Hand-over note after the visit to a maker of high-speed data cable

They solder cable conductors to small circuit cards by hand under microscopes, and too many joints miss their pads. They want a dual-station vision soldering machine. An operator loads two cable ends by hand; the machine finds each conductor, sets it on its pre-tinned pad and solders it. We expect to build 40 a year, each to order and with that customer's own fixtures.

**The work**
- Cards are 24 mm wide and 1 mm thick, with eight conductors at 2.5 mm pitch, each 0.25 to 0.5 mm thick.
- Conductors arrive up to 5° askew. Each must end within 0.1 mm of its pad's middle.
- Each is held down with a force that can be set from 5 to 15 N.
- One joint every 2 s.
- Fixtures and work weigh up to 5 kg and stand up to 80 mm tall. Joints may lie anywhere in an area 300 mm wide and 190 mm deep.

**The operator**
- Sits at the machine and loads from the front every minute or so. Hands must be safe to ISO 13855, and the electrics must meet IEC 60204-1.
- Solder crumbs and wire ends fall all day, and must not stop the machine.

**The site**
- 220 V, 50 Hz, single phase, at most 3.0 kW.
- Fume extraction comes by a 50 mm hose.
- Floor space is 1.1 × 1.1 m with everything shut, under a 2.2 m ceiling.
- Lines are rearranged often. Two people must be able to roll the machine over a level floor, so it may weigh 400 kg at most.

**Cost**
- About 25,000 euros to build, without the customer's fixtures.

# The design

**What the joint asks of the machine**

1. *One tool pushes and heats.* A hot iron needs a long dwell and heats the insulation. A laser can't push a conductor onto its pad. I choose a split electrode: it presses the conductor down, and a current pulse of about 20 ms through its end melts the solder. A 3D sensor measures conductor and pad first.

2. *Load cases.* The table moves 12.4 kg (5 kg of payload and an estimated 7.4 kg of its own), the cross carriage and head about 13 kg. The tip gives up to 20 N. The hardest stop is from 0.5 m/s in 30 ms, or 16.7 m/s².

**Move the work or the head**

3. *The table moves front to back under a fixed bridge; the head moves across, up and down, and turns.* A gantry over a fixed table would drag the heavy pulse leads along one more axis, and the operator would load under the tip, 490 mm behind the front. The table brings the stations out to 298 mm.

4. *The base is a 20 mm aluminium tooling plate, 792 × 800 mm.* It weighs 0.792 × 0.8 × 0.02 × 2,700 = 34 kg. A 100 mm granite slab would weigh 171 kg and put the machine over 400 kg. The plate stands on peelable shims, so its bolts don't pull the welded frame's twist into it.

5. *The bridge is a 170 × 25 mm beam on two posts.* At 20 N, 190 mm ahead of its middle, it twists by 3,800 × 750 / (4 × 26,000 × 803,000) = 0.00003 rad, about 0.01 mm at the tip, 280 mm away.

**Hands and solder crumbs**

6. *A light curtain closes the front.* A sliding door would cost a movement at every load. With 45 ms to stop, ISO 13855 gives 2,000 × 0.045 = 90 mm, and its minimum is 100 mm. The head stands 280 mm behind the beams. The table itself breaks the lowest beams when it is out, so then only the table may run, and only while both start buttons are held. Its drive is then set to 0.25 m/s and 0.13 N m, which pushes with 0.13 × 2π/0.01 × 0.9 = 74 N; only a stop may use more. An open button would have to stand 1,600 × 0.045 + 250 = 322 mm from the table, and the deck beside it is only 215 mm wide. A steel cowl, open to the front, therefore covers each button and stops the fingers, so that the 250 mm falls away and the minimum of 100 mm is left. The buttons' edges stand 310 − 9 − 175 = 126 mm from the table.

7. *The table reaches its drive through a 6 mm slot.* Bellows would collect crumbs. A riser with a 4 mm web runs in the slot, which is too narrow for a finger, and the table's edge clears the deck by only 5 mm. A gutter under the slot keeps crumbs off the screw. The thin web is the price: 20 N on an outer pad, 97 mm off centre, sinks it by about 0.035 mm.

**What each axis needs and gets**

8. *Table: 350 mm, 16 × 10 ball screw, 200 W servo.* The screw's spin counts as ½ × 0.75 × 0.008² × (2π/0.01)² = 9.5 kg. The stop needs (12.4 + 9.5) × 16.7 = 366 N, plus the motor's own inertia. The motor gives 0.64 × 2π/0.01 × 0.9 = 360 N, and 1,080 N at peak. The coupling carries 7.4 N m against a peak of 1.9. A 5 mm lead would need 6,000 rpm from a 3,000 rpm motor. Angular contact bearings take the thrust; four blocks on two size 15 rails take the tilt.

9. *Cross axis: 350 mm, same screw and rails, 400 W servo.* Carriage, head and screw need about 375 N for the same stop, and the pulleys and the motor's rotor come on top; the motor gives 690 N, and 2,070 N at peak. In line with the screw, the motor would end 463 mm from the middle, but the cabinet's inside ends at 410 mm. It therefore lies above the beam and drives by a 1:1 toothed belt.

10. *Lift: 100 mm, 12 × 5 screw, 100 W servo.* The head weighs about 52 N and the motor gives 360 N. That weight can turn the screw back with 52 × 0.005/(2π) = 0.04 N m, so this motor has a brake.

11. *Turning: ±6°.* A fourth servo with a precision reducer would do it, but the cost aim rules it out. A closed-loop stepper with a 3:1 belt is rated at 0.5 N m at the spindle. The turning mass, 0.7 kg at about 25 mm, needs 0.7 × 0.025² × 52 = 0.02 N m to stop from 90°/s in 30 ms; the rest is for the copper shunts. The tip hangs 208 mm below two bearings whose ball rows are 9 mm apart, so any play grows 23 times. The bearings are preloaded.

**Tip and stations**

12. *A spring sets the force.* At 6.2 N/mm, with 2.2 N of sprung weight and 0.6 N of preload, the tip gives 2.8 N at first touch and 2.8 + 6.2 × 2.8 = 20 N after 2.8 mm. The lift sets the force by over-travel and a load cell reads the spring. Two ledges take a crash past the cell.

13. *Copper jaws hold the electrode by its flats, against a stop.* The tip's height and direction then repeat after a change. A phenolic slider insulates them.

14. *Each station is a nest on two dowels and two screws*, so a customer's own fixture can replace it. The card has 0.1 mm of play to each side. Comb slots of 1.6 mm leave a conductor room to be pushed sideways.

**Cabinet, power and cables**

15. *The frame is welded 50 × 40 × 3 steel tube with folded sheet panels.* At 40 a year no press tool pays. Four casters carry 200 kg each; on three of them, 400 kg gives 133 kg each. The levelling feet hold the wheels 13 mm off the floor in use.

16. *Drives and safety devices stand on one plate behind the knee recess*, reached through locked rear doors. The pulse transformer stands on the deck to shorten the 300 A leads. About 1 V is still lost in them, by estimate.

17. *Cables* rise through deck grommets, roll in a drag chain of 75 mm radius, and arch to the head. Flexible shunts cross the turning and sprung joints.

**Making, at 40 a year**
- Frame: sawn tube, drilled, welded, powder-coated.
- Panels, doors, decks, brackets, cowls: laser-cut, and folded where needed.
- Base and fixture plate: routed. Beam, carriages, housings, head: milled 6061, partly anodised.
- Jaws: milled copper. Slider: milled phenolic. Spindle: turned stainless steel.
- Bought: screws, rails, motors, sensors, electrode, pulse supply, electrics, feet, casters.

**Assembly**
1. Weld and coat the frame; fit feet, casters and drawer.
2. Fit the side panels, the wired backplate and the rear doors.
3. Build the table axis and bridge posts on the base plate, slide it in from behind, shim and bolt it.
4. Lay the decks, the front one with its start buttons and cowls; fit riser, hatch, fixture plate and nests.
5. Add the beam with its axis, then the lift and the bench-built head.
6. Lay the cables; fit the curtain, upper panels, roof and side doors.

For service, the table runs back and a hatch in front opens the screw for greasing and the gutter for emptying.

**Check against the brief**
- Card, pitch and conductors: met; the nest takes a 24 × 1 mm card and the comb has eight slots at 2.5 mm; the electrode's groove, 0.15 mm deep, suits 0.25 to 0.5 mm.
- 5° askew: met, ±6°.
- 0.1 mm placement: to be tested.
- 5 to 15 N: to be tested. Spring and weight give 2.8 to 20 N, but the copper shunts also pull on the tip, and the load cell doesn't see that.
- 2 s a joint: to be tested.
- 5 kg: met. With payload and tip force both at the plate's edge, the web sees 70 × 175 / 352 = 35 MPa, and 6061-T6 yields at about 240 MPa.
- 80 mm fixtures: met; the tip rises 101 mm above the plate. Near a joint nothing may stand more than 11 mm above it, or the tip's guard hits it.
- 300 × 190 mm: met, 350 × 215 mm.
- ISO 13855: the head is 280 mm behind the curtain, against 100 mm; the start buttons' edges, under their cowls, are 126 mm from the table, against 1,600 × 0.045 = 72 mm and the minimum of 100 mm. The stopping time, and the table's push at its front edge, are to be tested. Missed at that edge: while the table solders at the nests, it stands only 20 + 189 − 123 = 86 mm behind the beams. Before release the drive must be made to keep its low speed and torque wherever the edge is less than 100 mm behind them, or the beams must move forward.
- IEC 60204-1: lockable main switch, shrouded terminals and earthed panels are in; to be tested. The reset button is still red and the power button pink, which the standard doesn't provide for; they must become blue and white.
- Falling solder: gutter and deck are in; to be tested.
- 3.0 kW: met. Motors 700 W, pulse supply 800 W and 24 V supply 350 W make 2.3 kW at 80 % efficiency.
- 50 mm hose: met; the roof's spigot is 50 mm outside and 56 mm high.
- Floor and height: met, about 955 × 967 mm with the casters swung out, 1,942 mm high, against 1,100 × 1,100 mm and 2,200 mm.
- 400 kg: estimated at 290 to 325 kg; to be weighed. Rolling by two people: to be tested.
- Cost: not costed; a priced parts list, with labour, must be set against the 25,000 euros. Tube and sheet without tooling, the aluminium base and the stepper serve it.
- Seated work: missed. The knee recess is 750 mm wide, but only 250 mm deep and 612 mm high. The cabinet behind it takes the depth. Before release the recess must be made deep and high enough for a seated operator's legs: the drawer over it, and the electrics and the floor rail behind it, must make room. The base plate and deck must rise too, for the plate's underside is at 670 mm and a tall operator's thighs reach about 480 + 180 + 30 = 690 mm (lower leg, thigh and shoe). The model doesn't have these changes yet: it still shows the shallow, low recess and the base plate at 670 mm.

design.py (build123d, millimetres) builds the pieces and their assembly, and ends with product, the parts list, where each made piece names the folder of its shop programs. Its other words: bodies: what moves as one, the first standing still; joins: how the copies of a body hold; joints: a tree, each at 0 in the pose drawn; stops: copies that meet at the end of a range; couples: gears, screws, belts and cables; springs: their two ends; cables: drawn only; order: each copy with the way it comes from, and how far; show: about six seconds of the product at work; carries: the load of its use; yearly: how many are made in a year; spec: the ratings, loads, sizes and flows of such a product; drives: what moves each axis; tools: tool points with their payload; unit: two parts of one bought reducer or screw. Part 1 of 6:

FILE: design.py
"""Dual-station vision soldering machine: a welded cabinet round a Cartesian robot with a turning, sprung split electrode."""

import math
from contextlib import contextmanager
from functools import cache

from build123d import *


def both(size, middle=0):
    return (middle - size, middle + size)


def row(pitch, count, middle=0):
    return [middle + pitch * (k - (count - 1) / 2) for k in range(count)]


def grid(firsts, seconds):
    return [(a, b) for a in firsts for b in seconds]


def corners(circle):
    """Four holes at 45 degrees on a bolt circle."""
    return grid(both(circle / math.sqrt(8)), both(circle / math.sqrt(8)))


# ---------------------------------------------------------------- sizes

# Metric threads: pitch, clearance hole, counterbore
PITCH = {3: 0.5, 4: 0.7, 5: 0.8, 6: 1, 8: 1.25, 24: 3}
CLEAR = {3: 3.4, 4: 4.5, 5: 5.5, 6: 6.6, 8: 9}
COUNTERBORE = {3: 6.5, 4: 8, 5: 9.5, 6: 11, 8: 14}
RIVET_NUT_HOLE, CLINCH_HOLE = {4: 6.1, 5: 7.1}, {3: 4.2, 4: 5.4, 5: 6.4}
LEAD_IN, DOWEL_FIT = 0.5, 0.02  # a dowel's tight hole is reamed that much under size, its free one that much over

# Frame; the front face is y = 0
WIDTH, DEPTH, HEIGHT = 900, 900, 1680
TUBE_W, TUBE_H, TUBE_WALL = 40, 50, 3
FRAME_Z, SILL_Z, BROW_Z = 125, 755, 1205  # underside of the frame; bottom and top of the front opening
SIDE_X, MID_Y = WIDTH / 2, DEPTH / 2
BAY_W, BAY_D = WIDTH - 2 * TUBE_H, DEPTH - 2 * TUBE_W
INNER_X = SIDE_X - TUBE_W
LOW_BAY, HIGH_BAY, PANEL_BAY = (FRAME_Z + TUBE_H, SILL_Z - TUBE_H), (SILL_Z, HEIGHT - TUBE_H), (BROW_Z + TUBE_H, HEIGHT - TUBE_H)
LOW_H, HIGH_H, PANEL_H = (b - a for a, b in (LOW_BAY, HIGH_BAY, PANEL_BAY))
LOW_Z, HIGH_Z, PANEL_Z = ((a + b) / 2 for a, b in (LOW_BAY, HIGH_BAY, PANEL_BAY))
CAP_T, CAP_VENT, FOOT_PLATE_T, CASTER_PAD_T = 3, 7, 15, 12
POST_L = HEIGHT - CAP_T - FRAME_Z
FOOT_D, FOOT_H, FOOT_M, FOOT_TOP = 90, 33, 24, 150
CASTER_X, CASTER_Y, CASTER_PLATE, CASTER_HOLES = 410, 310, (90, 76), grid(both(37), both(31))
CASTER_H, CASTER_TRAIL, WHEEL_D, WHEEL_W = 100, 28, 75, 42
FLOOR_RAIL_YS, FLOOR_T = (274, 660), 2
BEARER, BEARER_T, BEARER_L = 65, 8, 660
LEDGE_L, LEDGE_W, LEDGE_T = 790, 60, 5

# Panels
SHEET, PLATE, SEAM = 1.5, 2, 1.5
PANEL_FLANGE, PANEL_SCREWS, PANEL_SHIM = 30, row(300, 3), 1
ROOF_SCREW_X, ROOF_SCREW_YS = 385, both(330)
ROOF_SLOTS, ROOF_SLOT_Y = row(110, 4, 135), 385
SPIGOT_AT, SPIGOT_D, SPIGOT_WALL, SPIGOT_H = (117, 572), 50, 2, 56
TOWER_AT, TOWER_D, TOWER_POLE, TOWER_TIER, TOWER_NIPPLE = (378, 88), 50, 98, 41, 18
KNEE_W, KNEE_D, KNEE_Z, FASCIA_Y = 750, 250, 612, 1
KNEE_PLUG_AT, KNEE_PLUG_D = (205, 145), 20
DRAWER_W, DRAWER_H, DRAWER_Z, DRAWER_TRAVEL = 440, 50, 655, 175
TRAY_W, TRAY_D, TRAY_H, TRAY_Z = 410, 246, 30, 632
SLIDE_L, SLIDE_H, SLIDE_T, SLIDE_Y, SLIDE_HOLES = 250, 27, 10, 130, both(90)
SLIDE_Z = TRAY_Z + TRAY_H / 2 + 2
PULL, HANDLE, GRIP_T = (95, 48), (108, 40), 6

# Control panel, about its middle
SCREEN_AT, SCREEN, SCREEN_GLASS, SCREEN_BODY = (-131, 14), (412, 262), (388, 222), (372, 222)
SCREEN_SCREWS = grid(both(197), both(100))
BUTTON_XS, BUTTON_Z, BUTTON_HOLE = row(90, 4, SCREEN_AT[0]), -152, 22.3
ISOLATOR_AT, ISOLATOR_SCREWS, STOP_AT = (256, 78), grid(both(24), both(24)), (256, -73)

# Doors; a door's x runs from its hinged edge
PIVOT_WASHER_T, DOOR_SEAM, PIVOT_SEAM, DOOR_T, DOOR_LIP = 1.6, 2, 4, 20, 12
DOOR_GAP = 2 * PIVOT_WASHER_T
JAMB_Y = TUBE_W + TUBE_H
DOOR_W, DOOR_H = (DEPTH - TUBE_W - JAMB_Y - 2 * DOOR_SEAM - PIVOT_SEAM) / 2, HIGH_H - 2 * DOOR_GAP
REAR_DOOR_W, REAR_DOOR_H = (BAY_W - 3 * DOOR_SEAM) / 2, LOW_H - 2 * DOOR_GAP
DOOR_OPENING, DOOR_OPENING_H = (38, 330), 830
WINDOW, WINDOW_H, WINDOW_CLIP = (54, 304), 796, 32
PANE, PANE_H, PANE_T = (24, 346), 840, 5
PANE_STUDS = grid((31, 338), row(250, 4))
HANDLE_IN, BUMPER_Z = 30, 910
HINGE_ZS, HINGE_H, HINGE_LEAF, HINGE_T, HINGE_REACH, HINGE_SCREWS = both(263), 70, 33, 6, 19, both(22)
PIVOT_IN, PIVOT_DEEP, PIVOT_D, PIVOT_L = 18, 10, 8, 8  # hidden pivots
CATCH_FROM_MID, CATCH_HOLES, CATCH_L, CATCH_D, CATCH_H = 55, both(17), 46, 14, 11
REAR_HINGE_ZS = both(180)
LOCK_X, LOCK_UP, LOCK_D, LOCK_FLATS, LOCK_GRIP, CAM_L, CAM_T = 288, 233, 19, 16, TUBE_W + 0.2, 45, 3  # the cam turns up behind the rear deck rail
FAN_AT, FAN_HOLES = (190, 130), grid(both(52.5), both(52.5))

# Deck, and what stands on it
DECK_T, DECK_X, DECK_YS = 2, 399, (42, 858)
DECK_Z = SILL_Z + DECK_T
STANDOFF_L = 65
BASE_Z, BASE_T, BASE_X, BASE_YS = SILL_Z - STANDOFF_L, 20, 396, (50, 850)
BASE_BOLTS, BASE_SHIM = grid(both(370), row(210, 4, MID_Y)), 2
BASE_JACKS = grid(both(370), both(190, MID_Y))  # M8 for eye bolts, and for jack screws while the shims are chosen
STRIP_YS, STRIP_L, STRIP_X, STRIP_TOE, STRIP_SLOPE, STRIP_ANGLE = (253, 575), 226, 382, 16, 32, 30
STRIP_SCREW_X, STRIP_SCREW_YS = 389, both(90)
START_AT = grid(both(310), (70,))  # a button's edge is 126 from the table's side
COWL_X, COWL_YS, COWL_H, COWL_SCREWS = 35, (-26, 30), 70, grid(both(20), (14,))  # from its button; it ends short of the light curtain's beams
TRANSFORMER_AT, TRANSFORMER, TRANSFORMER_EAR = (115, 806), (330, 88, 115), 177
HATCH_X, HATCH_END, HATCH_POSTS = 150, 345, grid(both(100), (60, 327))  # under the table at its loading place
DECK_POSTS = grid(both(165), (60,)) + grid(both(100), (362, 680)) + grid((-210,), (775, 835))
DECK_RESTS = grid(both(340), (70,)) + grid(both(100), (520,))  # standoffs without a screw
DECK_NOTCH = (390, 137)  # the deck lifts past the light curtain
MAINS_GLANDS, GLAND_M, MAINS_D = grid((-282, -248), (830,)), 20, 10
RISER_HOLES, RISER_HOLE_D = ((340, 815), (-340, 815)), 60
CURTAIN_Z, CURTAIN_PLATE, CURTAIN_NOTCH, CURTAIN_T = 981, (108, 444), (53, 352), 3
CURTAIN_POST_SCREWS, CURTAIN_SCREWS = both(190), grid((80,), both(190))

# Bridge
BEAM_Y, BEAM_Z, BEAM_L, BEAM_H, BEAM_T = 667, 1035, 790, 170, 25
COLUMN_X, COLUMN_W, COLUMN_D = 375, 40, 60
COLUMN_Y, COLUMN_TOP = BEAM_Y + BEAM_T + COLUMN_D / 2, BEAM_Z + BEAM_H / 2
COLUMN_BOLTS, BEAM_BOLTS = both(18), both(60)
CABLE_TRAY_Y, CABLE_TRAY_W, CABLE_TRAY_H, LOOP_T, TIE_HOLES = 746, 104, 20, 3, row(20, 5)
CHAIN_X, CHAIN_R, CHAIN_LINKS, CHAIN_PITCH, CHAIN, CHAIN_INSIDE = -50, 75, 16, 30, (88, 25), (75, 18)  # the X drag chain, from its fixed end
CHAIN_FOOT_L, CHAIN_FOOT_T, CHAIN_SCREWS = 30, 4, grid((15,), both(25))
LOOP_Z = COLUMN_TOP + SHEET + 2 * CHAIN_R
STRUT, STRUT_X, STRUT_SCREW_H = 25, -148, 12
STRUT_AT = (STRUT_X, CABLE_TRAY_Y + (CABLE_TRAY_W + STRUT) / 2)
DECK_SEAM_Y = COLUMN_Y + COLUMN_D / 2 + 2  # the deck before it lifts out with the bridge in place
LOOP_BRACKET_SCREWS, SHELF_HUB_Y = grid(both(30), (130, 155)), 45
BOX_AT, BOX, BOX_SCREWS = (60, 0), (170, 120, 44), grid(both(68), both(38))
BOARD, BOARD_T, BOARD_HOLES, BOARD_LIFT = (110, 84), 1.6, grid(both(50), both(37)), 8
TRUNK_PLUGS, SENSOR_PLUGS = ((1, -20), (1, 4)), ((-1, 20), (-1, 6), (1, 22))  # the board's end and the height over its middle

# Travels, and where the axes stand
X_TRAVEL, Y_TRAVEL, Z_TRAVEL, R_TRAVEL, TIP_TRAVEL = 350, 350, 100, 6, 3
OVERRUN, TRIP = 5, 2  # past each end of a travel: to the buffer, and to where the limit sensor trips
BUFFER_STROKE = 10  # free beyond that on X and Y; the X carriage's 5 J at full speed and peak thrust take 9 of it
HEAD_X, TABLE_Y = -110, 200
Y_MID = TABLE_Y + Y_TRAVEL / 2

# X and Y axes: x along the travel from its middle, z up from the mounting face
RAIL_L, RAIL_GAUGE, RAIL_HOLES, BAR_W, BAR_H, BAR_PINS = 520, both(55), row(60, 9), 24, 17, both(210)
BLOCKS, BLOCK_HOLES = grid(both(36), RAIL_GAUGE), grid(both(13), both(13))
SCREW_H, STACK, LEAD, THREAD_ENDS = 25, 45, 10, (-227, 230)
FIXED_HOLES, FLOATING_HOLES = grid((6, 19), both(23)), grid((-10,), both(23))
HOUSING, HOUSING_SCREWS, NUT_CIRCLE = (40, 52), grid(both(12), both(20)), 38
CARRIAGE, CARRIAGE_T, EAR_H, EAR_IN = (140, 150), 12, 8, 56
EAR_SCREWS, EAR_PINS = grid(both(62), both(65)), grid((0,), both(65))
FLAG_W, FLAG_SCREWS = 22, both(6)
SENSOR_SPOT, SENSOR_Y, SENSOR_HOLE_BACK = 10, 34, 18  # a sensor sees that far ahead of its screw
SENSOR_XS = sorted((*both((X_TRAVEL + FLAG_W) / 2 + TRIP, -SENSOR_SPOT), -150))  # limit, home, limit
SERVO_CIRCLE, SERVO_PILOT = 70, 50  # 60 mm servo flange
Y_MOTOR_X, Y_PLATE_T, Y_PLATE_EARS, Y_WINDOW = 341, 14, both(44), (319, 449, 36)
Y_LEAD_HOLE_X = 68
END_X, END_T, END_SCREWS, COVER_Z, COVER_SCREWS, SLOT_WASHER_T = 262, 10, both(42), 60, both(40), 2
BELT_CENTRES, X_PULLEY_TEETH, GUARD_POSTS, GUARD_H = 125, 24, (45, 80), 32

# Table
RISER, RISER_FOOT, RISER_WEB, RISER_HEAD, RISER_POCKET = (82, 132), 5, 4, 8, 7
RISER_SCREWS, RISER_SINK, RISER_PINS = grid(both(24), both(45)), 2, grid((30,), both(58))
DECK_SLOT = (RISER_WEB + 2, Y_TRAVEL + RISER[1] + 2 * (OVERRUN + BUFFER_STROKE + 5))  # too narrow for a finger
GUTTER, GUTTER_T, GUTTER_LIFT, GUTTER_SCREWS = (24, 5.5), 1, 50, grid(both(22), both(272))
FIXTURE, FIXTURE_T, FIXTURE_Z, FIXTURE_Y = (350, 335), 15, 777, 187.5  # 5 over the deck, so that no finger gets under it
FIXTURE_SCREWS, FIXTURE_PINS = grid(both(35), (-58, 42)), grid(both(35), (25,))
REST_Y, REST_SCREWS, STRAP_T = 225, row(160, 3), 4
NEST, NEST_T, NEST_XS, NEST_Y = (130, 80), 10, both(88), 298
NEST_SCREWS, NEST_PINS = grid(both(54), (12,)), grid(both(54), (-8,))
CLAMP_YS, CLAMP_SCREWS, COMB_Y, COMB, WIRES = (-27, 27), both(34), -4, (52, 8, 5), row(2.5, 8)
CLAMP_PIVOTS, CLAMP_HOOKS = (list(zip(xs, CLAMP_YS)) for xs in (CLAMP_SCREWS, CLAMP_SCREWS[::-1]))
INSERT_M, INSERT_L, LIFT_SEAT, LIFT_D, LIFT_WIRE, LIFT_FREE = 6, 6, 3, 6, 0.5, 6.5  # thread inserts, and the spring that lifts a slackened bar with 4 N
FINGER_ROOM, FINGER_AT = (20, 16), grid(both(20), (12,))
WORK_W, WORK_T, RIBBON_W, CARD_END, CARD_R, WORK_PLAY = 24, 1, 22, 34, 2, 0.1
TILE, TILE_H, TILE_SINK, TILE_YS = 24, 12, 2, (280, 318)  # their faces stand at the work's height
BED_Z = NEST_T - WORK_T + 0.3  # the work stands proud, so that the bars squeeze it

# Z axis: x up from mid travel, z forward from the back plate's face
Z_FACE_Y, Z_MID, Z_PLATE_T, Z_PLATE_ENDS = 587, 1080, 15, (-122, 169)
Z_RAIL_L, Z_GAUGE, Z_RAIL_HOLES, Z_RIB_W, Z_RIB_H = 235, both(44), row(25, 9), 16, 27
Z_BLOCKS, Z_BLOCK_HOLES = grid(both(35), Z_GAUGE), grid(both(7.5), both(10))
Z_SCREW_H, Z_STACK, Z_LEAD, Z_THREAD_ENDS = 22, 40, 5, (-85, 95)
Z_HOUSING, Z_HOUSING_SCREWS, Z_NUT_CIRCLE = (30, 46), grid(both(8), both(18)), 32
Z_FLAG_X = 4  # the sensors' screws pass between those of the rail
Z_SENSOR_XS, Z_SENSOR_H = row((Z_TRAVEL + FLAG_W) / 2 + TRIP, 3, Z_FLAG_X - SENSOR_SPOT), 20
Z_SERVO_CIRCLE, Z_SERVO_PILOT, Z_MOTOR_T, Z_MOTOR_SCREWS = 46, 30, 10, row(45, 3)  # 40 mm servo flange
SLIDE_PLATE_W, SLIDE_PLATE_T, SLIDE_PLATE_TOP = 122, 10, 65
Z_FLAG_AT = (Z_FLAG_X, SLIDE_PLATE_T / 2)

# Head: x and y from the tip's axis, z above the floor
TIP_Y, TIP_Z = 490, 828
HEAD_W, HEAD_FRONT, HEAD_BACK, CHEEK_T, CHEEK_ZS = 96, -80, 47, 8, (904, 1075)
CHEEK_X = HEAD_W / 2 - CHEEK_T
SPINDLE_HOUSING_ZS, SPINDLE_HOUSING_FRONT = (1005, 1045), -38
SPINDLE_BOLTS, SPINDLE_PINS, CHEEK_SCREWS = grid(both(21), (1013, 1037)), grid(both(10), (1025,)), grid((-28, 7), (1025,))
SPINDLE_BEARING_W, CAP_CIRCLE, BEARING_CAP_T = 9, 42, 3
BEARING_TOP = SPINDLE_HOUSING_ZS[1] + 0.3  # the pair stands proud, so that the cap clamps it at any tolerance
BEARING_Z = BEARING_TOP - 2 * SPINDLE_BEARING_W
FLANGE_ZS, FLANGE_CIRCLE, STOP_PIN_Y = (996, 1003), 27, -25
ROTOR_T, ROTOR_W, LEG_YS, LEG_SCREWS = 10, 36, (22, 32), both(10)
SLIDER_ZS, SLIDER, TIP_RAIL_Z, TIP_BLOCK_Z = (885, 935), (40, 24), 924.5, 920
SLIDER_FOOT_H, SLIDER_STEM_W = 20, 26
TIP_RAIL_HOLES, TIP_BLOCK_HOLES, HEEL_H = row(20, 3), grid(both(7.5), both(5)), 8
SPRING_Z, SPRING_FITTED, SPRING_FREE, SPRING_D, SPRING_WIRE, SPRING_COILS = 931, 18, 18.1, 10, 1.2, 5  # 6.2 N/mm: with the slider's weight, 3 to 20 N at the tip
CELL_H, SEAT_TAP, SEAT_SHIM = 16, (4, 9), 1
JAW_Z, JAW_GAP, JAW_X, JAW_W, JAW_WING, JAW_SCREW_X, JAW_CLAMP, JAW_LUG_X = 845, 0.5, 8.5, 22, 35, 13, (7, 852), 27.5
JAW_NOSE, JAW_WAIST, JAW_TOP, JAW_WING_W, BUSH_D, BUSH_T = 17, 3, 8, 10, 4.5, 1.5
JAW_HOLE = 4.8  # ISO 273 coarse, so that the jaws part for round shanks of 3.0 to 3.2
ELECTRODE_D, ELECTRODE_L, ELECTRODE_FLATS, ELECTRODE_GAP, WIRE_GROOVE = 3, 30, 2.4, 0.1, 0.15  # for conductors of 0.25 to 0.5
TERMINAL_X, TERMINAL_Z, TERMINAL_H = 31.5, 965, 14
LEAD_D, CLIP_Z, CLIP_T, CLIP_REACH = 9, 1136, 1.2, 12.5  # the 25 mm2 leads and their clips
R_CENTRES, R_TEETH, R_PULLEY_Z, STEPPER_PLATE_T, SHAFT_FLAT = 58.6, (60, 20), 1071, 6, 0.5
STEPPER_HOLES, STEPPER_PLATE_SCREWS = grid(both(15.5), both(15.5)), (-70, -30)  # NEMA 17
R_SENSOR_AT, HUB_Z, HUB_SCREWS = (-28, -8), 1105, both(20)
VISION, VISION_Z, VISION_SCREWS = (64, 38, 141), 974.5, grid((-70, -52), (955, 1025))
LIGHT_W, PROJECTOR_ZS, DRIVER_ZS, LIGHT_SCREW_YS = 14, (908, 975), (985, 1042), (-70, -52)
MAST_T, MAST_FRONT, MAST_ZS, MAST_SCREWS = 6, -37, (906, 930, 1150), grid((3,), (935, 998))
GUARD_T, GUARD_Z, GUARD_SCREWS = 3, 842, grid((-64, -48), (911,))
AMPLIFIER_Z, AMPLIFIER_SCREWS, POINTER_AT = 940, both(22), (-62, 868)
CELL_LEAD_AT, CELL_LEAD_HOLE = (8, 978), 8.5

# Cabinet: the backplate's x runs to the right as seen from behind
BACKPLATE, BACKPLATE_T, BACKPLATE_Z, BACKPLATE_LIFT = (720, 450), 2.5, 420, 30
BACKPLATE_POSTS = grid(both(335), (-205, 165))
DRIVE_XS, DRIVE_Y, DRIVE_SCREWS = (-270, -215, -160), 130, both(80)
STEPPER_DRIVE_X, FILTER_X, SUPPLY_X = -95, -20, 170
DIN_Y, DIN_L, DIN_SCREWS = -85, 600, row(280, 3)
DUCT_YS, DUCT_L, DUCT_SCREWS = (0, -175), 620, row(280, 3)
PULSE_SUPPLY_AT, PULSE_SUPPLY, COMPUTER_AT, COMPUTER = (130, 660), (330, 200, 180), (-230, 660), (240, 200, 90)
GLAND_AT = (350, 520)
STEPPER_DRIVE_SCREWS = grid((STEPPER_DRIVE_X,), both(62, DRIVE_Y))
FILTER_SCREWS = grid((FILTER_X,), both(50, DRIVE_Y))
SUPPLY_SCREWS = grid(both(115, SUPPLY_X), (DRIVE_Y,))
EARTH_AT, EARTH_WAYS = (340, -20), row(10, 20)
FLOOR_EARTH_AT, BASE_EARTH_AT, SIDE_EARTH_AT, PANEL_EARTH_AT, DOOR_EARTH_AT = (-380, 500), (-320, 480), (0, 120), (-330, 80), (100, 0)
REAR_EARTH_AT, ROOF_EARTH_AT, TRAY_EARTH_AT, SHELF_EARTH_X = (-340, -250), (-300, 700), (250, 720), 55
EARTH_SCREWS = grid((EARTH_AT[0],), both(105, EARTH_AT[1]))


# ---------------------------------------------------------------- features

CUT = Mode.SUBTRACT
WAYS = {"+x": (1, 0, 0), "-x": (-1, 0, 0), "+y": (0, 1, 0), "-y": (0, -1, 0), "+z": (0, 0, 1), "-z": (0, 0, -1)}


def at(origin, x="+x", z="+z"):
    """A place whose own x and z point the ways given."""
    return Location(Plane(origin, x_dir=WAYS[x], z_dir=WAYS[z]))


def spots(way, level, points):
    """Places on the face at that level which looks that way; points hold the other two coordinates, in the order x, y, z."""
    k = "xyz".index(way[1])
    return [at((*p[:k], level, *p[k:]), "+y" if k == 0 else "+x", way) for p in points]


def moved(points, by):
    return [(a + by[0], b + by[1]) for a, b in points]


def each(middles, points):
    return [p for middle in middles for p in moved(points, middle)]


def slab(x, y, z, mode=Mode.ADD):
    """A box between two values on each axis."""
    with Locations((sum(x) / 2, sum(y) / 2, sum(z) / 2)):
        Box(abs(x[1] - x[0]), abs(y[1] - y[0]), abs(z[1] - z[0]), mode=mode)


def rounded(size, radius, z0, z1, middle=(0, 0), mode=Mode.ADD):
    with BuildSketch(Plane.XY.offset(z0)) as section:
        with Locations(middle):
            RectangleRounded(*size, radius)
    extrude(section.sketch, amount=z1 - z0, mode=mode)


@cache
def turned(*profile):
    """The solid that an outline of (radius, z) sweeps about z."""
    with BuildPart() as solid:
        with BuildSketch(Plane.XZ):
            Polygon(*profile, align=None)
        revolve(axis=Axis.Z)
    return solid.part


def ring(inside, outside, z0, z1):
    return turned((inside / 2, z0), (outside / 2, z0), (outside / 2, z1), (inside / 2, z1))


def pattern(solid, places, mode=Mode.ADD):
    with Locations(*places):
        add(solid, mode=mode)


def bosses(places, d, height):
    pattern(ring(0, d, 0, height), places)


def holes(places, d, depth):
    pattern(ring(0, d, -depth, 0), places, CUT)


def blind_taps(places, m, depth):
    """Threads to that depth, drilled three pitches deeper."""
    core, floor = round(m - PITCH[m], 1) / 2, -depth - 3 * PITCH[m]
    pattern(turned((0, 0), (m / 2, 0), (m / 2, -depth), (core, -depth), (core, floor), (0, floor)), places, CUT)


def counterbores(places, m, sink, depth):
    head, shank = COUNTERBORE[m] / 2, CLEAR[m] / 2
    pattern(turned((0, 0), (head, 0), (head, -sink), (shank, -sink), (shank, -depth), (0, -depth)), places, CUT)


def countersinks(places, m, depth):
    head, shank = 1.12 * m, CLEAR[m] / 2
    pattern(turned((0, 0), (head, 0), (shank, shank - head), (shank, -depth), (0, -depth)), places, CUT)


def seats(places, d, depth):
    """Reamed or bored H7, with a lead-in."""
    pattern(turned((0, 0), (d / 2 + LEAD_IN, 0), (d / 2, -LEAD_IN), (d / 2, -depth), (0, -depth)), places, CUT)


def flange(start, end, legs, t):
    """Bends and legs, as (degrees up, straight length), on the edge of a sheet that lies on z = 0 to the edge's left; the inner radius is t."""
    along = Vector(end) - Vector(start)
    out = along.normalized().cross(Vector(0, 0, 1))
    under, heading, edges = Vector(0, 0), Vector(1, 0), []
    up = lambda: heading.rotate(Axis.Z, 90)
    edges.append(Edge.make_line(under, under + up() * t))
    for angle, length in legs:
        centre = under + up() * (2 * t if angle > 0 else -t)
        swung = lambda point, part: centre + (point - centre).rotate(Axis.Z, angle * part)
        edges += [Edge.make_three_point_arc(p, swung(p, 0.5), swung(p, 1)) for p in (under, under + up() * t)]
        under, heading = swung(under, 1), heading.rotate(Axis.Z, angle)
        edges += [Edge.make_line(p, p + heading * length) for p in (under, under + up() * t)]
        under += heading * length
    edges.append(Edge.make_line(under, under + up() * t))
    add(Solid.extrude(Plane(start, x_dir=out, z_dir=-along) * Face(Wire(edges)), along))


def pan(x, y, depth, t, sides="NSEW", lip=0):
    """A sheet on z = 0, x by y outside, with flanges folded up on the sides named; those at N and S may turn in again as a lip."""
    inset = lambda side: 2 * t * (side in sides)
    x0, x1, y0, y1 = x[0] + inset("W"), x[1] - inset("E"), y[0] + inset("S"), y[1] - inset("N")
    slab((x0, x1), (y0, y1), (0, t))
    for side, (start, end) in {"S": ((x0, y0), (x1, y0)), "E": ((x1, y0), (x1, y1)), "N": ((x1, y1), (x0, y1)), "W": ((x0, y1), (x0, y0))}.items():
        if side in sides:
            flange(start, end, [(90, depth - 4 * t), (90, lip - 2 * t)] if lip and side in "NS" else [(90, depth - 2 * t)], t)


def tube(length):
    """Frame tube along x, its wide faces toward y."""
    with BuildSketch(Plane.YZ) as section:
        RectangleRounded(TUBE_W, TUBE_H, TUBE_WALL)
        Rectangle(TUBE_W - 2 * TUBE_WALL, TUBE_H - 2 * TUBE_WALL, mode=CUT)
    extrude(section.sketch, amount=length / 2, both=True)


def nut_holes(way, points, m):
    """For countersunk rivet nuts, in the tube's wall that looks that way."""
    r, level = RIVET_NUT_HOLE[m] / 2, (TUBE_H if way[1] == "z" else TUBE_W) / 2 * (1 if way[0] == "+" else -1)
    pattern(turned((0, 0), (r + 1, 0), (r, -1), (r, -TUBE_WALL), (0, -TUBE_WALL)), spots(way, level, points), CUT)


def dowel_slot(point, z0, z1):
    """The second hole of a pair, long toward the first, which lies along x; the pin comes in at z0."""
    for width, depth, taper in ((6.05, z1 - z0, 0), (6.05 + 2 * LEAD_IN, LEAD_IN, 45)):
        with BuildSketch(Plane.XY.offset(z0)) as slot:
            with Locations(point):
                SlotCenterToCenter(1, width)
        extrude(slot.sketch, amount=depth, taper=taper, mode=CUT)


def aimed(start, target):
    """A place whose z points at the target."""
    return Location(Plane(start, z_dir=Vector(target) - Vector(start)))


# ---------------------------------------------------------------- welded frame

PANEL_NUTS = grid(PANEL_SCREWS, (0,))
PIVOT_OFF = TUBE_W / 2 - PIVOT_DEEP
CATCH_OFF = TUBE_W / 2 - DOOR_T - CATCH_D / 2
PIVOT_NUTS = grid(both(BAY_D / 2 - PIVOT_SEAM - PIVOT_IN), (PIVOT_OFF,))  # one at each end, so that a rail serves on either side
CATCH_NUTS = each(grid(both(CATCH_FROM_MID), (CATCH_OFF,)), grid(CATCH_HOLES, (0,)))


def make_front_post():
    with BuildPart() as post:
        tube(POST_L)
        nut_holes("+z", [(CURTAIN_Z + z - FRAME_Z - POST_L / 2, 0) for z in CURTAIN_POST_SCREWS], 4)
    return post.part


def frame_hinge_nuts(heights):
    return each(grid(heights, (TUBE_H / 2 + DOOR_SEAM / 2 - HINGE_REACH,)), grid(HINGE_SCREWS, (0,)))


def rear_post(back):
    with BuildPart() as post:
        tube(POST_L)
        nut_holes(back, frame_hinge_nuts([LOW_Z + z - FRAME_Z - POST_L / 2 for z in REAR_HINGE_ZS]), 5)
    return post.part


def make_left_rear_post():
    return rear_post("-y")


def make_right_rear_post():
    return rear_post("+y")


def make_cross_rail():
    with BuildPart() as rail:
        tube(BAY_W)
        nut_holes("+z", PANEL_NUTS, 5)
    return rail.part


def make_sill_rail():
    with BuildPart() as rail:
        tube(BAY_W)
    return rail.part


def make_rear_deck_rail():
    with BuildPart() as rail:
        tube(BAY_W)
        nut_holes("+z", PANEL_NUTS, 5)
        nut_holes("-z", CATCH_NUTS, 4)
    return rail.part


def make_side_top_rail():
    with BuildPart() as rail:
        tube(BAY_D)
        nut_holes("-z", PIVOT_NUTS, 5)
        nut_holes("-z", CATCH_NUTS, 4)
    return rail.part


def make_side_deck_rail():
    with BuildPart() as rail:
        tube(BAY_D)
        nut_holes("+z", PIVOT_NUTS, 5)
        nut_holes("+z", CATCH_NUTS, 4)
        nut_holes("-z", PANEL_NUTS, 5)
    return rail.part


def make_side_bottom_rail():
    with BuildPart() as rail:
        tube(BAY_D)
        nut_holes("+z", PANEL_NUTS, 5)
    return rail.part


def make_floor_rail():
    with BuildPart() as rail:
        tube(2 * INNER_X)
    return rail.part


def make_jamb():
    with BuildPart() as jamb:
        tube(HIGH_H)
        nut_holes("+y", frame_hinge_nuts(HINGE_ZS), 5)
    return jamb.part


def make_post_cap():
    with BuildPart() as cap:
        with BuildSketch():
            RectangleRounded(TUBE_H, TUBE_W, TUBE_WALL)
            Circle(CAP_VENT / 2, mode=CUT)
        extrude(amount=CAP_T)
    return cap.part


def make_foot_plate():
    with BuildPart() as plate:
        with BuildSketch():
            RectangleRounded(TUBE_H - 2, TUBE_W - 2, TUBE_WALL)
            Circle(FOOT_M / 2, mode=CUT)
        extrude(amount=FOOT_PLATE_T)
    return plate.part


def make_caster_pad():
    with BuildPart() as pad:
        with BuildSketch():
            RectangleRounded(CASTER_PLATE[0] + 4, CASTER_PLATE[1] + 2, 5)
        extrude(amount=CASTER_PAD_T)
        holes(spots("+z", CASTER_PAD_T, CASTER_HOLES), 6, CASTER_PAD_T)
    return pad.part


def make_bearer():  # angle that carries the base plate
    with BuildPart() as angle:
        slab((0, BEARER), both(BEARER_L / 2), (0, BEARER_T))
        slab((0, BEARER_T), both(BEARER_L / 2), (0, BEARER))
        holes(spots("+z", BEARER_T, [(x + INNER_X, y - MID_Y) for x, y in BASE_BOLTS if x < 0]), 8, BEARER_T)
    return angle.part


def make_roof_ledge():  # it carries the roof, and on the right the tower
    with BuildPart() as ledge:
        slab((0, -LEDGE_W), both(LEDGE_L / 2), (0, LEDGE_T))
        holes(spots("+z", LEDGE_T, grid((ROOF_SCREW_X - INNER_X,), ROOF_SCREW_YS)), 5, LEDGE_T)
        holes(spots("+z", LEDGE_T, moved([TOWER_AT], (-INNER_X, -MID_Y))), TOWER_NIPPLE + 0.5, LEDGE_T)
    return ledge.part


def ears(size):
    """Screws in the mounting flanges of a box on the floor."""
    return grid(both(size[0] / 2 + 9), both(size[1] / 2 - 25))


FLOOR_SCREWS = moved(ears(PULSE_SUPPLY), PULSE_SUPPLY_AT) + moved(ears(COMPUTER), COMPUTER_AT)


def make_floor():
    edge, wall, back = SIDE_X - PANEL_FLANGE - 1, KNEE_W / 2 + SHEET, DEPTH - TUBE_W
    half = [(wall, KNEE_D + SHEET), (wall, TUBE_W + 2), (edge, TUBE_W + 2), (edge, back - 2), (BAY_W / 2 - 2, back - 2), (BAY_W / 2 - 2, back + 12)]
    with BuildPart() as floor:
        with BuildSketch():
            Polygon(*half, *[(-x, y) for x, y in reversed(half)], align=None)
        extrude(amount=FLOOR_T)
        holes(spots("+z", FLOOR_T, FLOOR_SCREWS), CLINCH_HOLE[4], FLOOR_T)
        holes(spots("+z", FLOOR_T, [GLAND_AT]), 20.2, FLOOR_T)
    return floor.part


def make_knee_fascia():
    """z = 0 is its back; y runs up from the frame's underside."""
    with BuildPart() as fascia:
        slab(both(BAY_W / 2), (0, LOW_BAY[1] - FRAME_Z), (0, PLATE))
        slab(both(KNEE_W / 2), (0, KNEE_Z - FRAME_Z), (0, PLATE), CUT)
        slab(both(DRAWER_W / 2 + DOOR_SEAM), both(DRAWER_H / 2 + DOOR_SEAM, DRAWER_Z - FRAME_Z), (0, PLATE), CUT)
    return fascia.part


def make_knee_wall():
    with BuildPart() as wall:
        pan(both(KNEE_W / 2 + SHEET), (0, KNEE_Z - FRAME_Z), KNEE_D + SHEET - FASCIA_Y - PLATE, SHEET, "EW")
        holes(spots("+x", -KNEE_W / 2, [(KNEE_PLUG_AT[1] - FRAME_Z, KNEE_D + SHEET - KNEE_PLUG_AT[0])]), KNEE_PLUG_D, SHEET)
    return wall.part


def make_knee_ceiling():
    with BuildPart() as ceiling:
        slab(both(KNEE_W / 2 + 4), (FASCIA_Y + PLATE, KNEE_D + 4), (0, PLATE))
    return ceiling.part


def make_slide_bracket():
    with BuildPart() as bracket:
        pan(both(SLIDE_L / 2 - 10), (0, 25), SLIDE_Z + SLIDE_H / 2 - KNEE_Z - PLATE, PLATE, "S")
        holes(spots("-y", 0, grid(SLIDE_HOLES, (SLIDE_Z - KNEE_Z - PLATE,))), CLEAR[4], PLATE)
    return bracket.part


# ---------------------------------------------------------------- panels and doors; the outer face lies on z = 0


def panel(width, height):
    """Shims and wide holes take up the welded frame's error."""
    pan(both(width / 2 - SEAM), both(height / 2 - PANEL_SHIM), PANEL_FLANGE, SHEET)
    for way, level in zip(("-y", "+y"), both(height / 2 - PANEL_SHIM)):
        holes(spots(way, level, grid(PANEL_SCREWS, (TUBE_W / 2,))), CLEAR[6], SHEET)


def make_side_panel():
    with BuildPart() as sheet:
        panel(BAY_D, LOW_H)
    return sheet.part


def make_rear_panel():
    with BuildPart() as sheet:
        panel(BAY_W, HIGH_H)
    return sheet.part


def make_control_panel():
    inside = lambda points: spots("+z", SHEET, [(-x, y) for x, y in points])
    with BuildPart() as sheet:
        panel(BAY_W, PANEL_H)
        with Locations(*inside([SCREEN_AT])):
            Box(SCREEN_BODY[0] + 2, SCREEN_BODY[1] + 2, 2 * SHEET, mode=CUT)
        holes(inside(moved(SCREEN_SCREWS, SCREEN_AT) + moved(ISOLATOR_SCREWS, ISOLATOR_AT)), CLEAR[4], SHEET)
        holes(inside(grid(BUTTON_XS, (BUTTON_Z,)) + [STOP_AT]), BUTTON_HOLE, SHEET)
        holes(inside([ISOLATOR_AT]), 12, SHEET)
    return sheet.part


def make_roof():
    inside = lambda points: spots("+z", SHEET, [(-x, y) for x, y in points])
    with BuildPart() as roof:
        pan(both(INNER_X - SEAM), both(BAY_D / 2 - SEAM), DOOR_T, SHEET, "NS")
        holes(inside(grid(both(ROOF_SCREW_X), ROOF_SCREW_YS)), CLEAR[5], SHEET)
        holes(inside(moved([TOWER_AT], (0, -MID_Y))), TOWER_NIPPLE + 0.5, SHEET)
        holes(inside(moved([SPIGOT_AT], (0, -MID_Y))), SPIGOT_D - 2 * SPIGOT_WALL, SHEET)
        with BuildSketch():
            with Locations(*[(-x, ROOF_SLOT_Y) for x in ROOF_SLOTS]):
                SlotOverall(60, 6)
        extrude(amount=SHEET, mode=CUT)
    return roof.part


def make_fume_spigot():
    with BuildPart() as spigot:
        add(ring(SPIGOT_D - 2 * SPIGOT_WALL, SPIGOT_D, 0, SPIGOT_H))
    return spigot.part


def grip_cup(size):
    return (size[0] - 22, size[1] - 10)


def grip_screws(size):
    return both(size[0] / 2 - 7)


def door(width, height):
    pan((0, width), both(height / 2), DOOR_T, SHEET, lip=DOOR_LIP)
    cup = grip_cup(HANDLE)
    slab(both(cup[1] / 2, width - HANDLE_IN), both(cup[0] / 2), (0, SHEET), CUT)
    holes(spots("-z", 0, grid((width - HANDLE_IN,), grip_screws(HANDLE))), CLEAR[4], SHEET)


def hinge_nuts(heights):
    return each(grid((HINGE_REACH - DOOR_SEAM / 2,), heights), grid((0,), HINGE_SCREWS))


def make_hinged_door():
    with BuildPart() as leaf:
        door(DOOR_W, DOOR_H)
        slab(DOOR_OPENING, both(DOOR_OPENING_H / 2), (0, SHEET), CUT)
        holes(spots("-z", 0, hinge_nuts(HINGE_ZS)), CLINCH_HOLE[5], SHEET)
    return leaf.part


def make_pivoted_door():
    with BuildPart() as leaf:
        door(DOOR_W, DOOR_H)
        slab(DOOR_OPENING, both(DOOR_OPENING_H / 2), (0, SHEET), CUT)
        for way, level in (("+y", DOOR_H / 2), ("-y", -DOOR_H / 2)):
            holes(spots(way, level, [(PIVOT_IN, PIVOT_DEEP)]), PIVOT_D + 0.2, SHEET)
    return leaf.part


def rear_door(up):  # the right one hangs the other way up, so that one fan draws in low and one blows out high
    with BuildPart() as leaf:
        door(REAR_DOOR_W, REAR_DOOR_H)
        holes(spots("-z", 0, hinge_nuts(REAR_HINGE_ZS)), CLINCH_HOLE[5], SHEET)
        holes(spots("-z", 0, moved(FAN_HOLES, FAN_AT)), CLEAR[4], SHEET)
        with BuildSketch():
            with Locations((LOCK_X, up * LOCK_UP)):  # double-D hole for a 19 mm cam lock
                Circle(LOCK_D / 2 + 0.1)
                Rectangle(LOCK_FLATS + 0.2, 2 * LOCK_D, mode=Mode.INTERSECT)
            with Locations(FAN_AT), GridLocations(1, 10, 1, 9):
                SlotOverall(88, 6)
        extrude(amount=SHEET, mode=CUT)
    return leaf.part


def make_left_rear_door():
    return rear_door(1)


def make_right_rear_door():
    return rear_door(-1)


def pane_outline():
    with BuildSketch() as outline:
        with Locations((sum(PANE) / 2, 0)):
            RectangleRounded(PANE[1] - PANE[0], PANE_H, 4)
        with Locations((DOOR_W - HANDLE_IN, 0)):
            RectangleRounded(HANDLE[1] - 6, HANDLE[0] + 12, 5, mode=CUT)
        with Locations(*PANE_STUDS):
            Circle(3, mode=CUT)
    return outline.sketch


def make_window_frame():
    with BuildPart() as frame:
        extrude(pane_outline(), amount=SHEET)
        with BuildSketch() as window:
            with Locations((sum(WINDOW) / 2, 0)):
                Rectangle(WINDOW[1] - WINDOW[0], WINDOW_H)
            chamfer(window.vertices(), WINDOW_CLIP)
        extrude(amount=SHEET, mode=CUT)
    return frame.part


def make_window_pane():
    with BuildPart() as pane:
        extrude(pane_outline(), amount=PANE_T)
    return pane.part


def make_drawer_front():
    with BuildPart() as front:
        with BuildSketch():
            RectangleRounded(DRAWER_W, DRAWER_H, 1)
            Rectangle(*grip_cup(PULL), mode=CUT)
        extrude(amount=PLATE)
        holes(spots("-z", 0, grid(grip_screws(PULL), (0,))), CLEAR[4], PLATE)
    return front.part


def make_drawer_tray():
    with BuildPart() as tray:
        pan(both(TRAY_W / 2), (0, TRAY_D), TRAY_H, SHEET, "NEW")
        for way, level in (("+x", TRAY_W / 2), ("-x", -TRAY_W / 2)):
            holes(spots(way, level, [(SLIDE_Y + y - FASCIA_Y - PLATE, SLIDE_Z - TRAY_Z) for y in SLIDE_HOLES]), CLEAR[4], SHEET)
    return tray.part


STRIP_SCREWS = each(grid(both(STRIP_SCREW_X), STRIP_YS), grid((0,), STRIP_SCREW_YS))
TRANSFORMER_SCREWS = moved(grid(both(TRANSFORMER_EAR), both(28)), TRANSFORMER_AT)
DECK_SCREWS = DECK_POSTS + STRIP_SCREWS + TRANSFORMER_SCREWS
DECK_STANDOFFS = DECK_SCREWS + HATCH_POSTS + DECK_RESTS


def deck_sheet(y0, y1):
    rounded((2 * DECK_X, y1 - y0), 4, 0, DECK_T, (0, (y0 + y1) / 2))
    holes(spots("+z", DECK_T, [p for p in DECK_SCREWS if y0 < p[1] < y1]), CLEAR[5], DECK_T)


def deck_slot():
    with BuildSketch() as slot:
        with Locations((0, Y_MID)):
            SlotOverall(DECK_SLOT[1], DECK_SLOT[0], rotation=90)
    extrude(slot.sketch, amount=DECK_T, mode=CUT)


def make_deck():
    with BuildPart() as deck:
        deck_sheet(DECK_YS[0], DECK_SEAM_Y - 0.5)
        with BuildSketch():
            with Locations(*grid(both(COLUMN_X + 5), (COLUMN_Y,))):
                Rectangle(COLUMN_W + 14, COLUMN_D + 4)
            with Locations(*grid(both(SIDE_X), (0,))):
                RectangleRounded(2 * (SIDE_X - DECK_NOTCH[0]), 2 * DECK_NOTCH[1], 2)
            RectangleRounded(2 * HATCH_X + 1, 2 * HATCH_END + 1, 4.5)
        extrude(amount=DECK_T, mode=CUT)
        deck_slot()
        holes(spots("+z", DECK_T, START_AT), 16.3, DECK_T)
        holes(spots("+z", DECK_T, each(START_AT, COWL_SCREWS)), CLEAR[4], DECK_T)
    return deck.part


def make_service_hatch():  # with the table at the back it draws out over the sill, to grease the Y axis and empty the gutter
    with BuildPart() as hatch:
        rounded((2 * HATCH_X, HATCH_END - DECK_YS[0]), 4, 0, DECK_T, (0, (DECK_YS[0] + HATCH_END) / 2))
        deck_slot()
        holes(spots("+z", DECK_T, HATCH_POSTS), CLEAR[5], DECK_T)
    return hatch.part


def make_button_cowl():  # open to the front; its back, sides and roof keep a hand on the button away from the table
    with BuildPart() as cowl:
        pan(both(COWL_X), COWL_YS, COWL_H, PLATE, "NEW", lip=COWL_YS[1] - COWL_YS[0])
        holes(spots("+z", PLATE, [(0, 0)]), 20, PLATE)  # it passes down over the button's head
        holes(spots("+z", PLATE, COWL_SCREWS), CLINCH_HOLE[4], PLATE)
    return cowl.part


def make_rear_deck():
    with BuildPart() as deck:
        deck_sheet(DECK_SEAM_Y + 0.5, DECK_YS[1])
        holes(spots("+z", DECK_T, RISER_HOLES), RISER_HOLE_D, DECK_T)
        holes(spots("+z", DECK_T, MAINS_GLANDS), GLAND_M + 0.2, DECK_T)
        holes(spots("+z", DECK_T, [STRUT_AT]), CLEAR[6], DECK_T)
    return deck.part


def make_ribbed_strip():
    """The toe lies on the deck; the slotted slope rises toward the doors."""
    half, slope = STRIP_L / 2, math.radians(STRIP_ANGLE)
    foot = Vector(STRIP_TOE + 2 * SHEET * math.sin(slope), 0, 2 * SHEET * (1 - math.cos(slope)))
    with BuildPart() as strip:
        slab((0, STRIP_TOE), both(half), (0, SHEET))
        flange((STRIP_TOE, -half), (STRIP_TOE, half), [(STRIP_ANGLE, STRIP_SLOPE)], SHEET)
        holes(spots("+z", SHEET, grid((STRIP_SCREW_X - STRIP_X,), STRIP_SCREW_YS)), CLEAR[5], SHEET)
        with BuildSketch(Plane(foot, x_dir=(math.cos(slope), 0, math.sin(slope)), z_dir=(-math.sin(slope), 0, math.cos(slope)))):
            with Locations((STRIP_SLOPE / 2 + 1.5, 0)), GridLocations(1, 52, 1, 4):
                SlotOverall(STRIP_SLOPE - 8, 5)
        extrude(amount=SHEET, mode=CUT)
    return strip.part


def make_curtain_plate():
    with BuildPart() as plate:
        with BuildSketch():
            with Locations((2 + CURTAIN_PLATE[0] / 2, 0)):
                RectangleRounded(*CURTAIN_PLATE, 2)
            with Locations((2 + CURTAIN_PLATE[0], 0)):
                RectangleRounded(2 * CURTAIN_NOTCH[0], CURTAIN_NOTCH[1], 2, mode=CUT)
        extrude(amount=CURTAIN_T)
        countersinks(spots("+z", CURTAIN_T, grid((TUBE_W / 2,), CURTAIN_POST_SCREWS) + CURTAIN_SCREWS), 4, CURTAIN_T)
    return plate.part


BACKPLATE_NUTS = grid(DRIVE_XS, [DRIVE_Y + y for y in DRIVE_SCREWS]) + STEPPER_DRIVE_SCREWS + FILTER_SCREWS + SUPPLY_SCREWS + grid(DIN_SCREWS, (DIN_Y,)) + grid(DUCT_SCREWS, DUCT_YS) + EARTH_SCREWS


def make_backplate():
    with BuildPart() as plate:
        with BuildSketch():
            RectangleRounded(*BACKPLATE, 5)
        extrude(amount=BACKPLATE_T)
        holes(spots("+z", BACKPLATE_T, BACKPLATE_POSTS), CLEAR[6], BACKPLATE_T)
        holes(spots("+z", BACKPLATE_T, BACKPLATE_NUTS), CLINCH_HOLE[4], BACKPLATE_T)
    return plate.part


# ---------------------------------------------------------------- base and bridge


def axis_holes(top, through):
    """The threads, dowel holes and sensor lead holes of a 16 mm screw axis; top gives the places for points in the axis' own x and y."""
    blind_taps(top(grid(RAIL_HOLES, RAIL_GAUGE)), 4, 11)
    seats(top(grid(BAR_PINS, RAIL_GAUGE)), 6 - DOWEL_FIT, through)
    holes(top(moved(FIXED_HOLES, (THREAD_ENDS[1], 0)) + moved(FLOATING_HOLES, (THREAD_ENDS[0], 0))), 6, through)
    blind_taps(top(grid(SENSOR_XS, (SENSOR_Y,))), 3, 8)
    holes(top([(x - SENSOR_HOLE_BACK, SENSOR_Y) for x in SENSOR_XS]), 12, through)


def make_base_plate():  # precision tooling plate
    top = lambda points: spots("+z", BASE_T, points)
    on_axis = lambda points: top([(-y, Y_MID + x) for x, y in points])
    with BuildPart() as plate:
        with BuildSketch():
            with Locations((0, sum(BASE_YS) / 2)):
                RectangleRounded(2 * BASE_X, BASE_YS[1] - BASE_YS[0], 8)
            with Locations((0, Y_MID + (Y_WINDOW[0] + Y_WINDOW[1]) / 2)):
                RectangleRounded(2 * Y_WINDOW[2], Y_WINDOW[1] - Y_WINDOW[0], 6, mode=CUT)
            with Locations(*RISER_HOLES):
                Circle(RISER_HOLE_D / 2 - 4, mode=CUT)
        extrude(amount=BASE_T)
        axis_holes(on_axis, BASE_T)
        holes(on_axis(grid((Y_MOTOR_X - Y_PLATE_T / 2,), Y_PLATE_EARS)), 6, BASE_T)
        holes(top(BASE_BOLTS), CLEAR[8], BASE_T)
        holes(top(BASE_JACKS), 8, BASE_T)
        holes(top(MAINS_GLANDS), MAINS_D + 4, BASE_T)
        holes(top(START_AT + [(Y_LEAD_HOLE_X, Y_MID + Y_MOTOR_X - z) for z in servo_plugs(200)]), 20, BASE_T)
        blind_taps(top(DECK_STANDOFFS), 5, 11)
        blind_taps(top(moved(GUTTER_SCREWS, (0, Y_MID))), 4, 10)
        blind_taps(spots("-z", 0, [BASE_EARTH_AT]), 4, 9)
        counterbores(spots("-z", 0, grid(both(COLUMN_X), [COLUMN_Y + y for y in COLUMN_BOLTS])), 8, 9, BASE_T)
        seats(top(grid(both(COLUMN_X), (COLUMN_Y,))), 8 - DOWEL_FIT, BASE_T)
    return plate.part


def make_bridge_post():
    height, beam = COLUMN_TOP - BASE_Z, BEAM_Z - BASE_Z
    with BuildPart() as post:
        slab(both(COLUMN_W / 2), both(COLUMN_D / 2), (0, height))
        blind_taps(spots("-z", 0, grid((0,), COLUMN_BOLTS)), 8, 22)
        seats(spots("-z", 0, [(0, 0)]), 8 + DOWEL_FIT, 14)
        blind_taps(spots("+z", height, grid((0,), COLUMN_BOLTS)), 5, 11)
        blind_taps(spots("-y", -COLUMN_D / 2, [(0, beam + z) for z in BEAM_BOLTS]), 8, 22)
        seats(spots("-y", -COLUMN_D / 2, [(0, beam)]), 8 - DOWEL_FIT, 14)
    return post.part


def make_beam():
    """z = 0 is its front face."""
    top = lambda points: spots("+z", 0, points)
    with BuildPart() as beam:
        slab(both(BEAM_L / 2), both(BEAM_H / 2), (-BEAM_T, 0))
        axis_holes(top, BEAM_T)
        counterbores(top(grid(both(COLUMN_X), BEAM_BOLTS)), 8, 9, BEAM_T)
        seats(spots("-z", -BEAM_T, grid(both(COLUMN_X), (0,))), 8 + DOWEL_FIT, BEAM_T)
        holes(top(grid((-END_X - END_T / 2,), END_SCREWS)), CLEAR[5], BEAM_T)
        with BuildSketch():  # the motor plate slides in these to tension the belt
            with Locations(*grid((END_X + END_T / 2,), END_SCREWS)):
                SlotOverall(11, 6.2, rotation=90)
        extrude(amount=-BEAM_T, mode=CUT)
        blind_taps(spots("-z", -BEAM_T, moved(BOX_SCREWS, BOX_AT)), 4, 8)
    return beam.part

def make_cable_tray():
    with BuildPart() as tray:
        pan(both(BEAM_L / 2), both(CABLE_TRAY_W / 2), CABLE_TRAY_H, SHEET, "NS")
        holes(spots("+y", CABLE_TRAY_W / 2, [(STRUT_X, STRUT_SCREW_H)]), CLEAR[6], SHEET)
        holes(spots("+z", SHEET, moved(CHAIN_SCREWS, (CHAIN_X, 0))), CLINCH_HOLE[5], SHEET)
        holes(spots("+z", SHEET, grid((90,), TIE_HOLES)), 5.5, SHEET)  # for cable ties
        holes(spots("+z", SHEET, grid(both(COLUMN_X), [COLUMN_Y + y - CABLE_TRAY_Y for y in COLUMN_BOLTS])), CLEAR[5], SHEET)
    return tray.part


def make_tray_strut():
    foot = COLUMN_TOP - DECK_Z
    with BuildPart() as strut:
        slab(both(STRUT / 2), both(STRUT / 2), (0, foot + CABLE_TRAY_H))
        blind_taps(spots("-z", 0, [(0, 0)]), 5, 12)
        blind_taps(spots("-y", -STRUT / 2, [(0, foot + STRUT_SCREW_H)]), 5, 12)
    return strut.part


def make_board_box():
    """z = 0 lies on the back of the beam; cables pass its open ends."""
    with BuildPart() as box:
        pan(both(BOX[0] / 2), both(BOX[1] / 2), BOX[2], SHEET, "NS", lip=16)
        holes(spots("+z", SHEET, BOX_SCREWS), CLEAR[4], SHEET)
        holes(spots("+z", SHEET, BOARD_HOLES), CLINCH_HOLE[3], SHEET)
        holes(spots("+z", BOX[2], LID_SCREWS), CLINCH_HOLE[3], SHEET)
    return box.part


LID_SCREWS = grid(both(40), both(BOX[1] / 2 - 9))


def make_board_lid():
    with BuildPart() as lid:
        with BuildSketch():
            RectangleRounded(BOX[0], BOX[1] - 2, 3)
        extrude(amount=SHEET)
        holes(spots("+z", SHEET, LID_SCREWS), CLEAR[3], SHEET)
    return lid.part


def make_bridge_board():  # fused sensor supply, sensor inputs and the brake's driver
    with BuildPart() as board:
        slab(both(BOARD[0] / 2), both(BOARD[1] / 2), (0, BOARD_T))
        holes(spots("+z", BOARD_T, BOARD_HOLES), 3.2, BOARD_T)
        for (_, up), pegs in zip(TRUNK_PLUGS, (5.35, 3.85)):  # pegs of the Micro-Fit 3.0 headers
            holes(spots("+z", BOARD_T, grid((BOARD[0] / 2 - 4.6,), both(pegs, -up))), 3, BOARD_T)
    return board.part


# ---------------------------------------------------------------- X and Y axes


def make_rail_bar():
    with BuildPart() as bar:
        slab(both(RAIL_L / 2), both(BAR_W / 2), (0, BAR_H))
        slab(both(RAIL_L / 2), (7.5, BAR_W / 2), (BAR_H, BAR_H + 3))  # shoulder for the size 15 rail
        holes(spots("+z", BAR_H, grid(RAIL_HOLES, (0,))), CLEAR[4], BAR_H)
        seats(spots("-z", 0, [(BAR_PINS[0], 0)]), 6 + DOWEL_FIT, 10)
        dowel_slot((BAR_PINS[1], 0), 0, 9)
    return bar.part


def make_nut_housing():
    (length, width), low = HOUSING, 2 * SCREW_H - STACK
    with BuildPart() as housing:
        slab(both(length / 2), both(width / 2), (low, STACK))
        seats(spots("+x", length / 2, [(0, SCREW_H)]), 28, length)  # DIN 69051 nut, 16 mm screw
        blind_taps(spots("+x", length / 2, moved(corners(NUT_CIRCLE), (0, SCREW_H))), 5, 12)
        blind_taps(spots("+z", STACK, HOUSING_SCREWS), 5, 11.5)
        blind_taps(spots("+y", width / 2, grid(FLAG_SCREWS, (SCREW_H,))), 3, 7.5)
    return housing.part


def make_sensor_flag():
    with BuildPart() as flag:
        pan(both(FLAG_W / 2), (0, 14), 22, PLATE, "S")
        holes(spots("-y", 0, grid(FLAG_SCREWS, (SCREW_H - 9,))), CLEAR[3], PLATE)
    return flag.part


def carriage_plate(height):
    """Screws to four size 15 blocks and the nut housing, sunk from that height."""
    counterbores(spots("+z", height, each(BLOCKS, BLOCK_HOLES)), 4, height - 7.5, height)
    counterbores(spots("+z", height, HOUSING_SCREWS), 5, height - 6.5, height)


def make_y_carriage():
    top = lambda points: spots("+z", CARRIAGE_T, [(y, -x) for x, y in points])
    with BuildPart() as carriage:
        with BuildSketch():
            RectangleRounded(*CARRIAGE, 3)
        extrude(amount=CARRIAGE_T)
        slab(both(CARRIAGE[0]), both(GUTTER[0] / 2 + 2), (GUTTER_LIFT - STACK - 1, CARRIAGE_T), CUT)  # the gutter passes under the riser
        carriage_plate(CARRIAGE_T)
        holes(top(RISER_SCREWS), 5, CARRIAGE_T)
        seats(top(RISER_PINS), 6 - DOWEL_FIT, CARRIAGE_T)
    return carriage.part


def make_screw_gutter():
    """It lies between the deck's slot and the Y screw, and catches solder and wire ends."""
    (width, height), (ear_x, ear_y), ear = GUTTER, GUTTER_SCREWS[-1], 14
    with BuildPart() as gutter:
        pan(both(width / 2), both(DECK_SLOT[1] / 2 + 2), height, GUTTER_T, "EW")
        slab(both(width / 2 - 2 * GUTTER_T), both(ear_y), (0, GUTTER_T))
        for y in both(ear_y):
            rounded((2 * ear_x + ear, ear), 3, 0, GUTTER_T, (0, y))
        holes(spots("+z", GUTTER_T, GUTTER_SCREWS), CLEAR[4], GUTTER_T)
    return gutter.part


def make_x_carriage():
    top = CARRIAGE_T + EAR_H
    with BuildPart() as carriage:
        with BuildSketch():
            RectangleRounded(*CARRIAGE, 3)
        extrude(amount=top)
        slab(both(CARRIAGE[0]), both(EAR_IN), (CARRIAGE_T, top), CUT)  # the cover passes between the ears
        carriage_plate(top)
        holes(spots("+z", top, EAR_SCREWS), 5, top)
        seats(spots("+z", top, EAR_PINS), 6 - DOWEL_FIT, top)
    return carriage.part


def make_y_motor_plate():
    """z = 0 is the motor's face, y runs up from the base plate."""
    with BuildPart() as plate:
        with BuildSketch() as outline:
            with Locations((0, SCREW_H)):
                Rectangle(66, 66)
            Rectangle(2 * Y_PLATE_EARS[1] + 16, 14, align=(Align.CENTER, Align.MIN))
            fillet([v for v in outline.vertices() if abs(v.X) == 33 and v.Y > -1], 3.5)
        extrude(amount=-Y_PLATE_T)
        seats(spots("+z", 0, [(0, SCREW_H)]), SERVO_PILOT, Y_PLATE_T)
        holes(spots("+z", 0, moved(corners(SERVO_CIRCLE), (0, SCREW_H))), 5, Y_PLATE_T)
        holes(spots("+y", 14, grid(Y_PLATE_EARS, (-Y_PLATE_T / 2,))), CLEAR[6], 14)
    return plate.part


def end_plate_taps():
    blind_taps(spots("-y", 0, grid(END_SCREWS, (END_T / 2,))), 5, 14)
    blind_taps(spots("+y", COVER_Z, grid(COVER_SCREWS, (END_T / 2,))), 4, 9)


def make_x_end_plate():
    """x runs up the beam, y forward from it."""
    with BuildPart() as plate:
        slab(both(EAR_IN - 4), (0, COVER_Z), (0, END_T))
        end_plate_taps()
    return plate.part


def make_x_motor_plate():
    """x runs up the beam, y forward from it; z = 0 is the motor's face."""
    motor = (BELT_CENTRES, SCREW_H)
    with BuildPart() as plate:
        with BuildSketch() as outline:
            Polygon((4 - EAR_IN, 0), (BEAM_H / 2 + 4, 0), (BEAM_H / 2 + 4, -8), (BELT_CENTRES + 34, -8), (BELT_CENTRES + 34, COVER_Z), (4 - EAR_IN, COVER_Z), align=None)
            fillet([v for v in outline.vertices() if v.X > 0], 3.5)
            with Locations((0, SCREW_H)):
                Circle(14, mode=CUT)
        extrude(amount=END_T)
        seats(spots("-z", 0, [motor]), SERVO_PILOT, END_T)
        holes(spots("-z", 0, moved(corners(SERVO_CIRCLE), motor)), 5, END_T)
        holes(spots("-z", 0, grid(GUARD_POSTS, (SCREW_H,))), 4, END_T)
        end_plate_taps()
    return plate.part
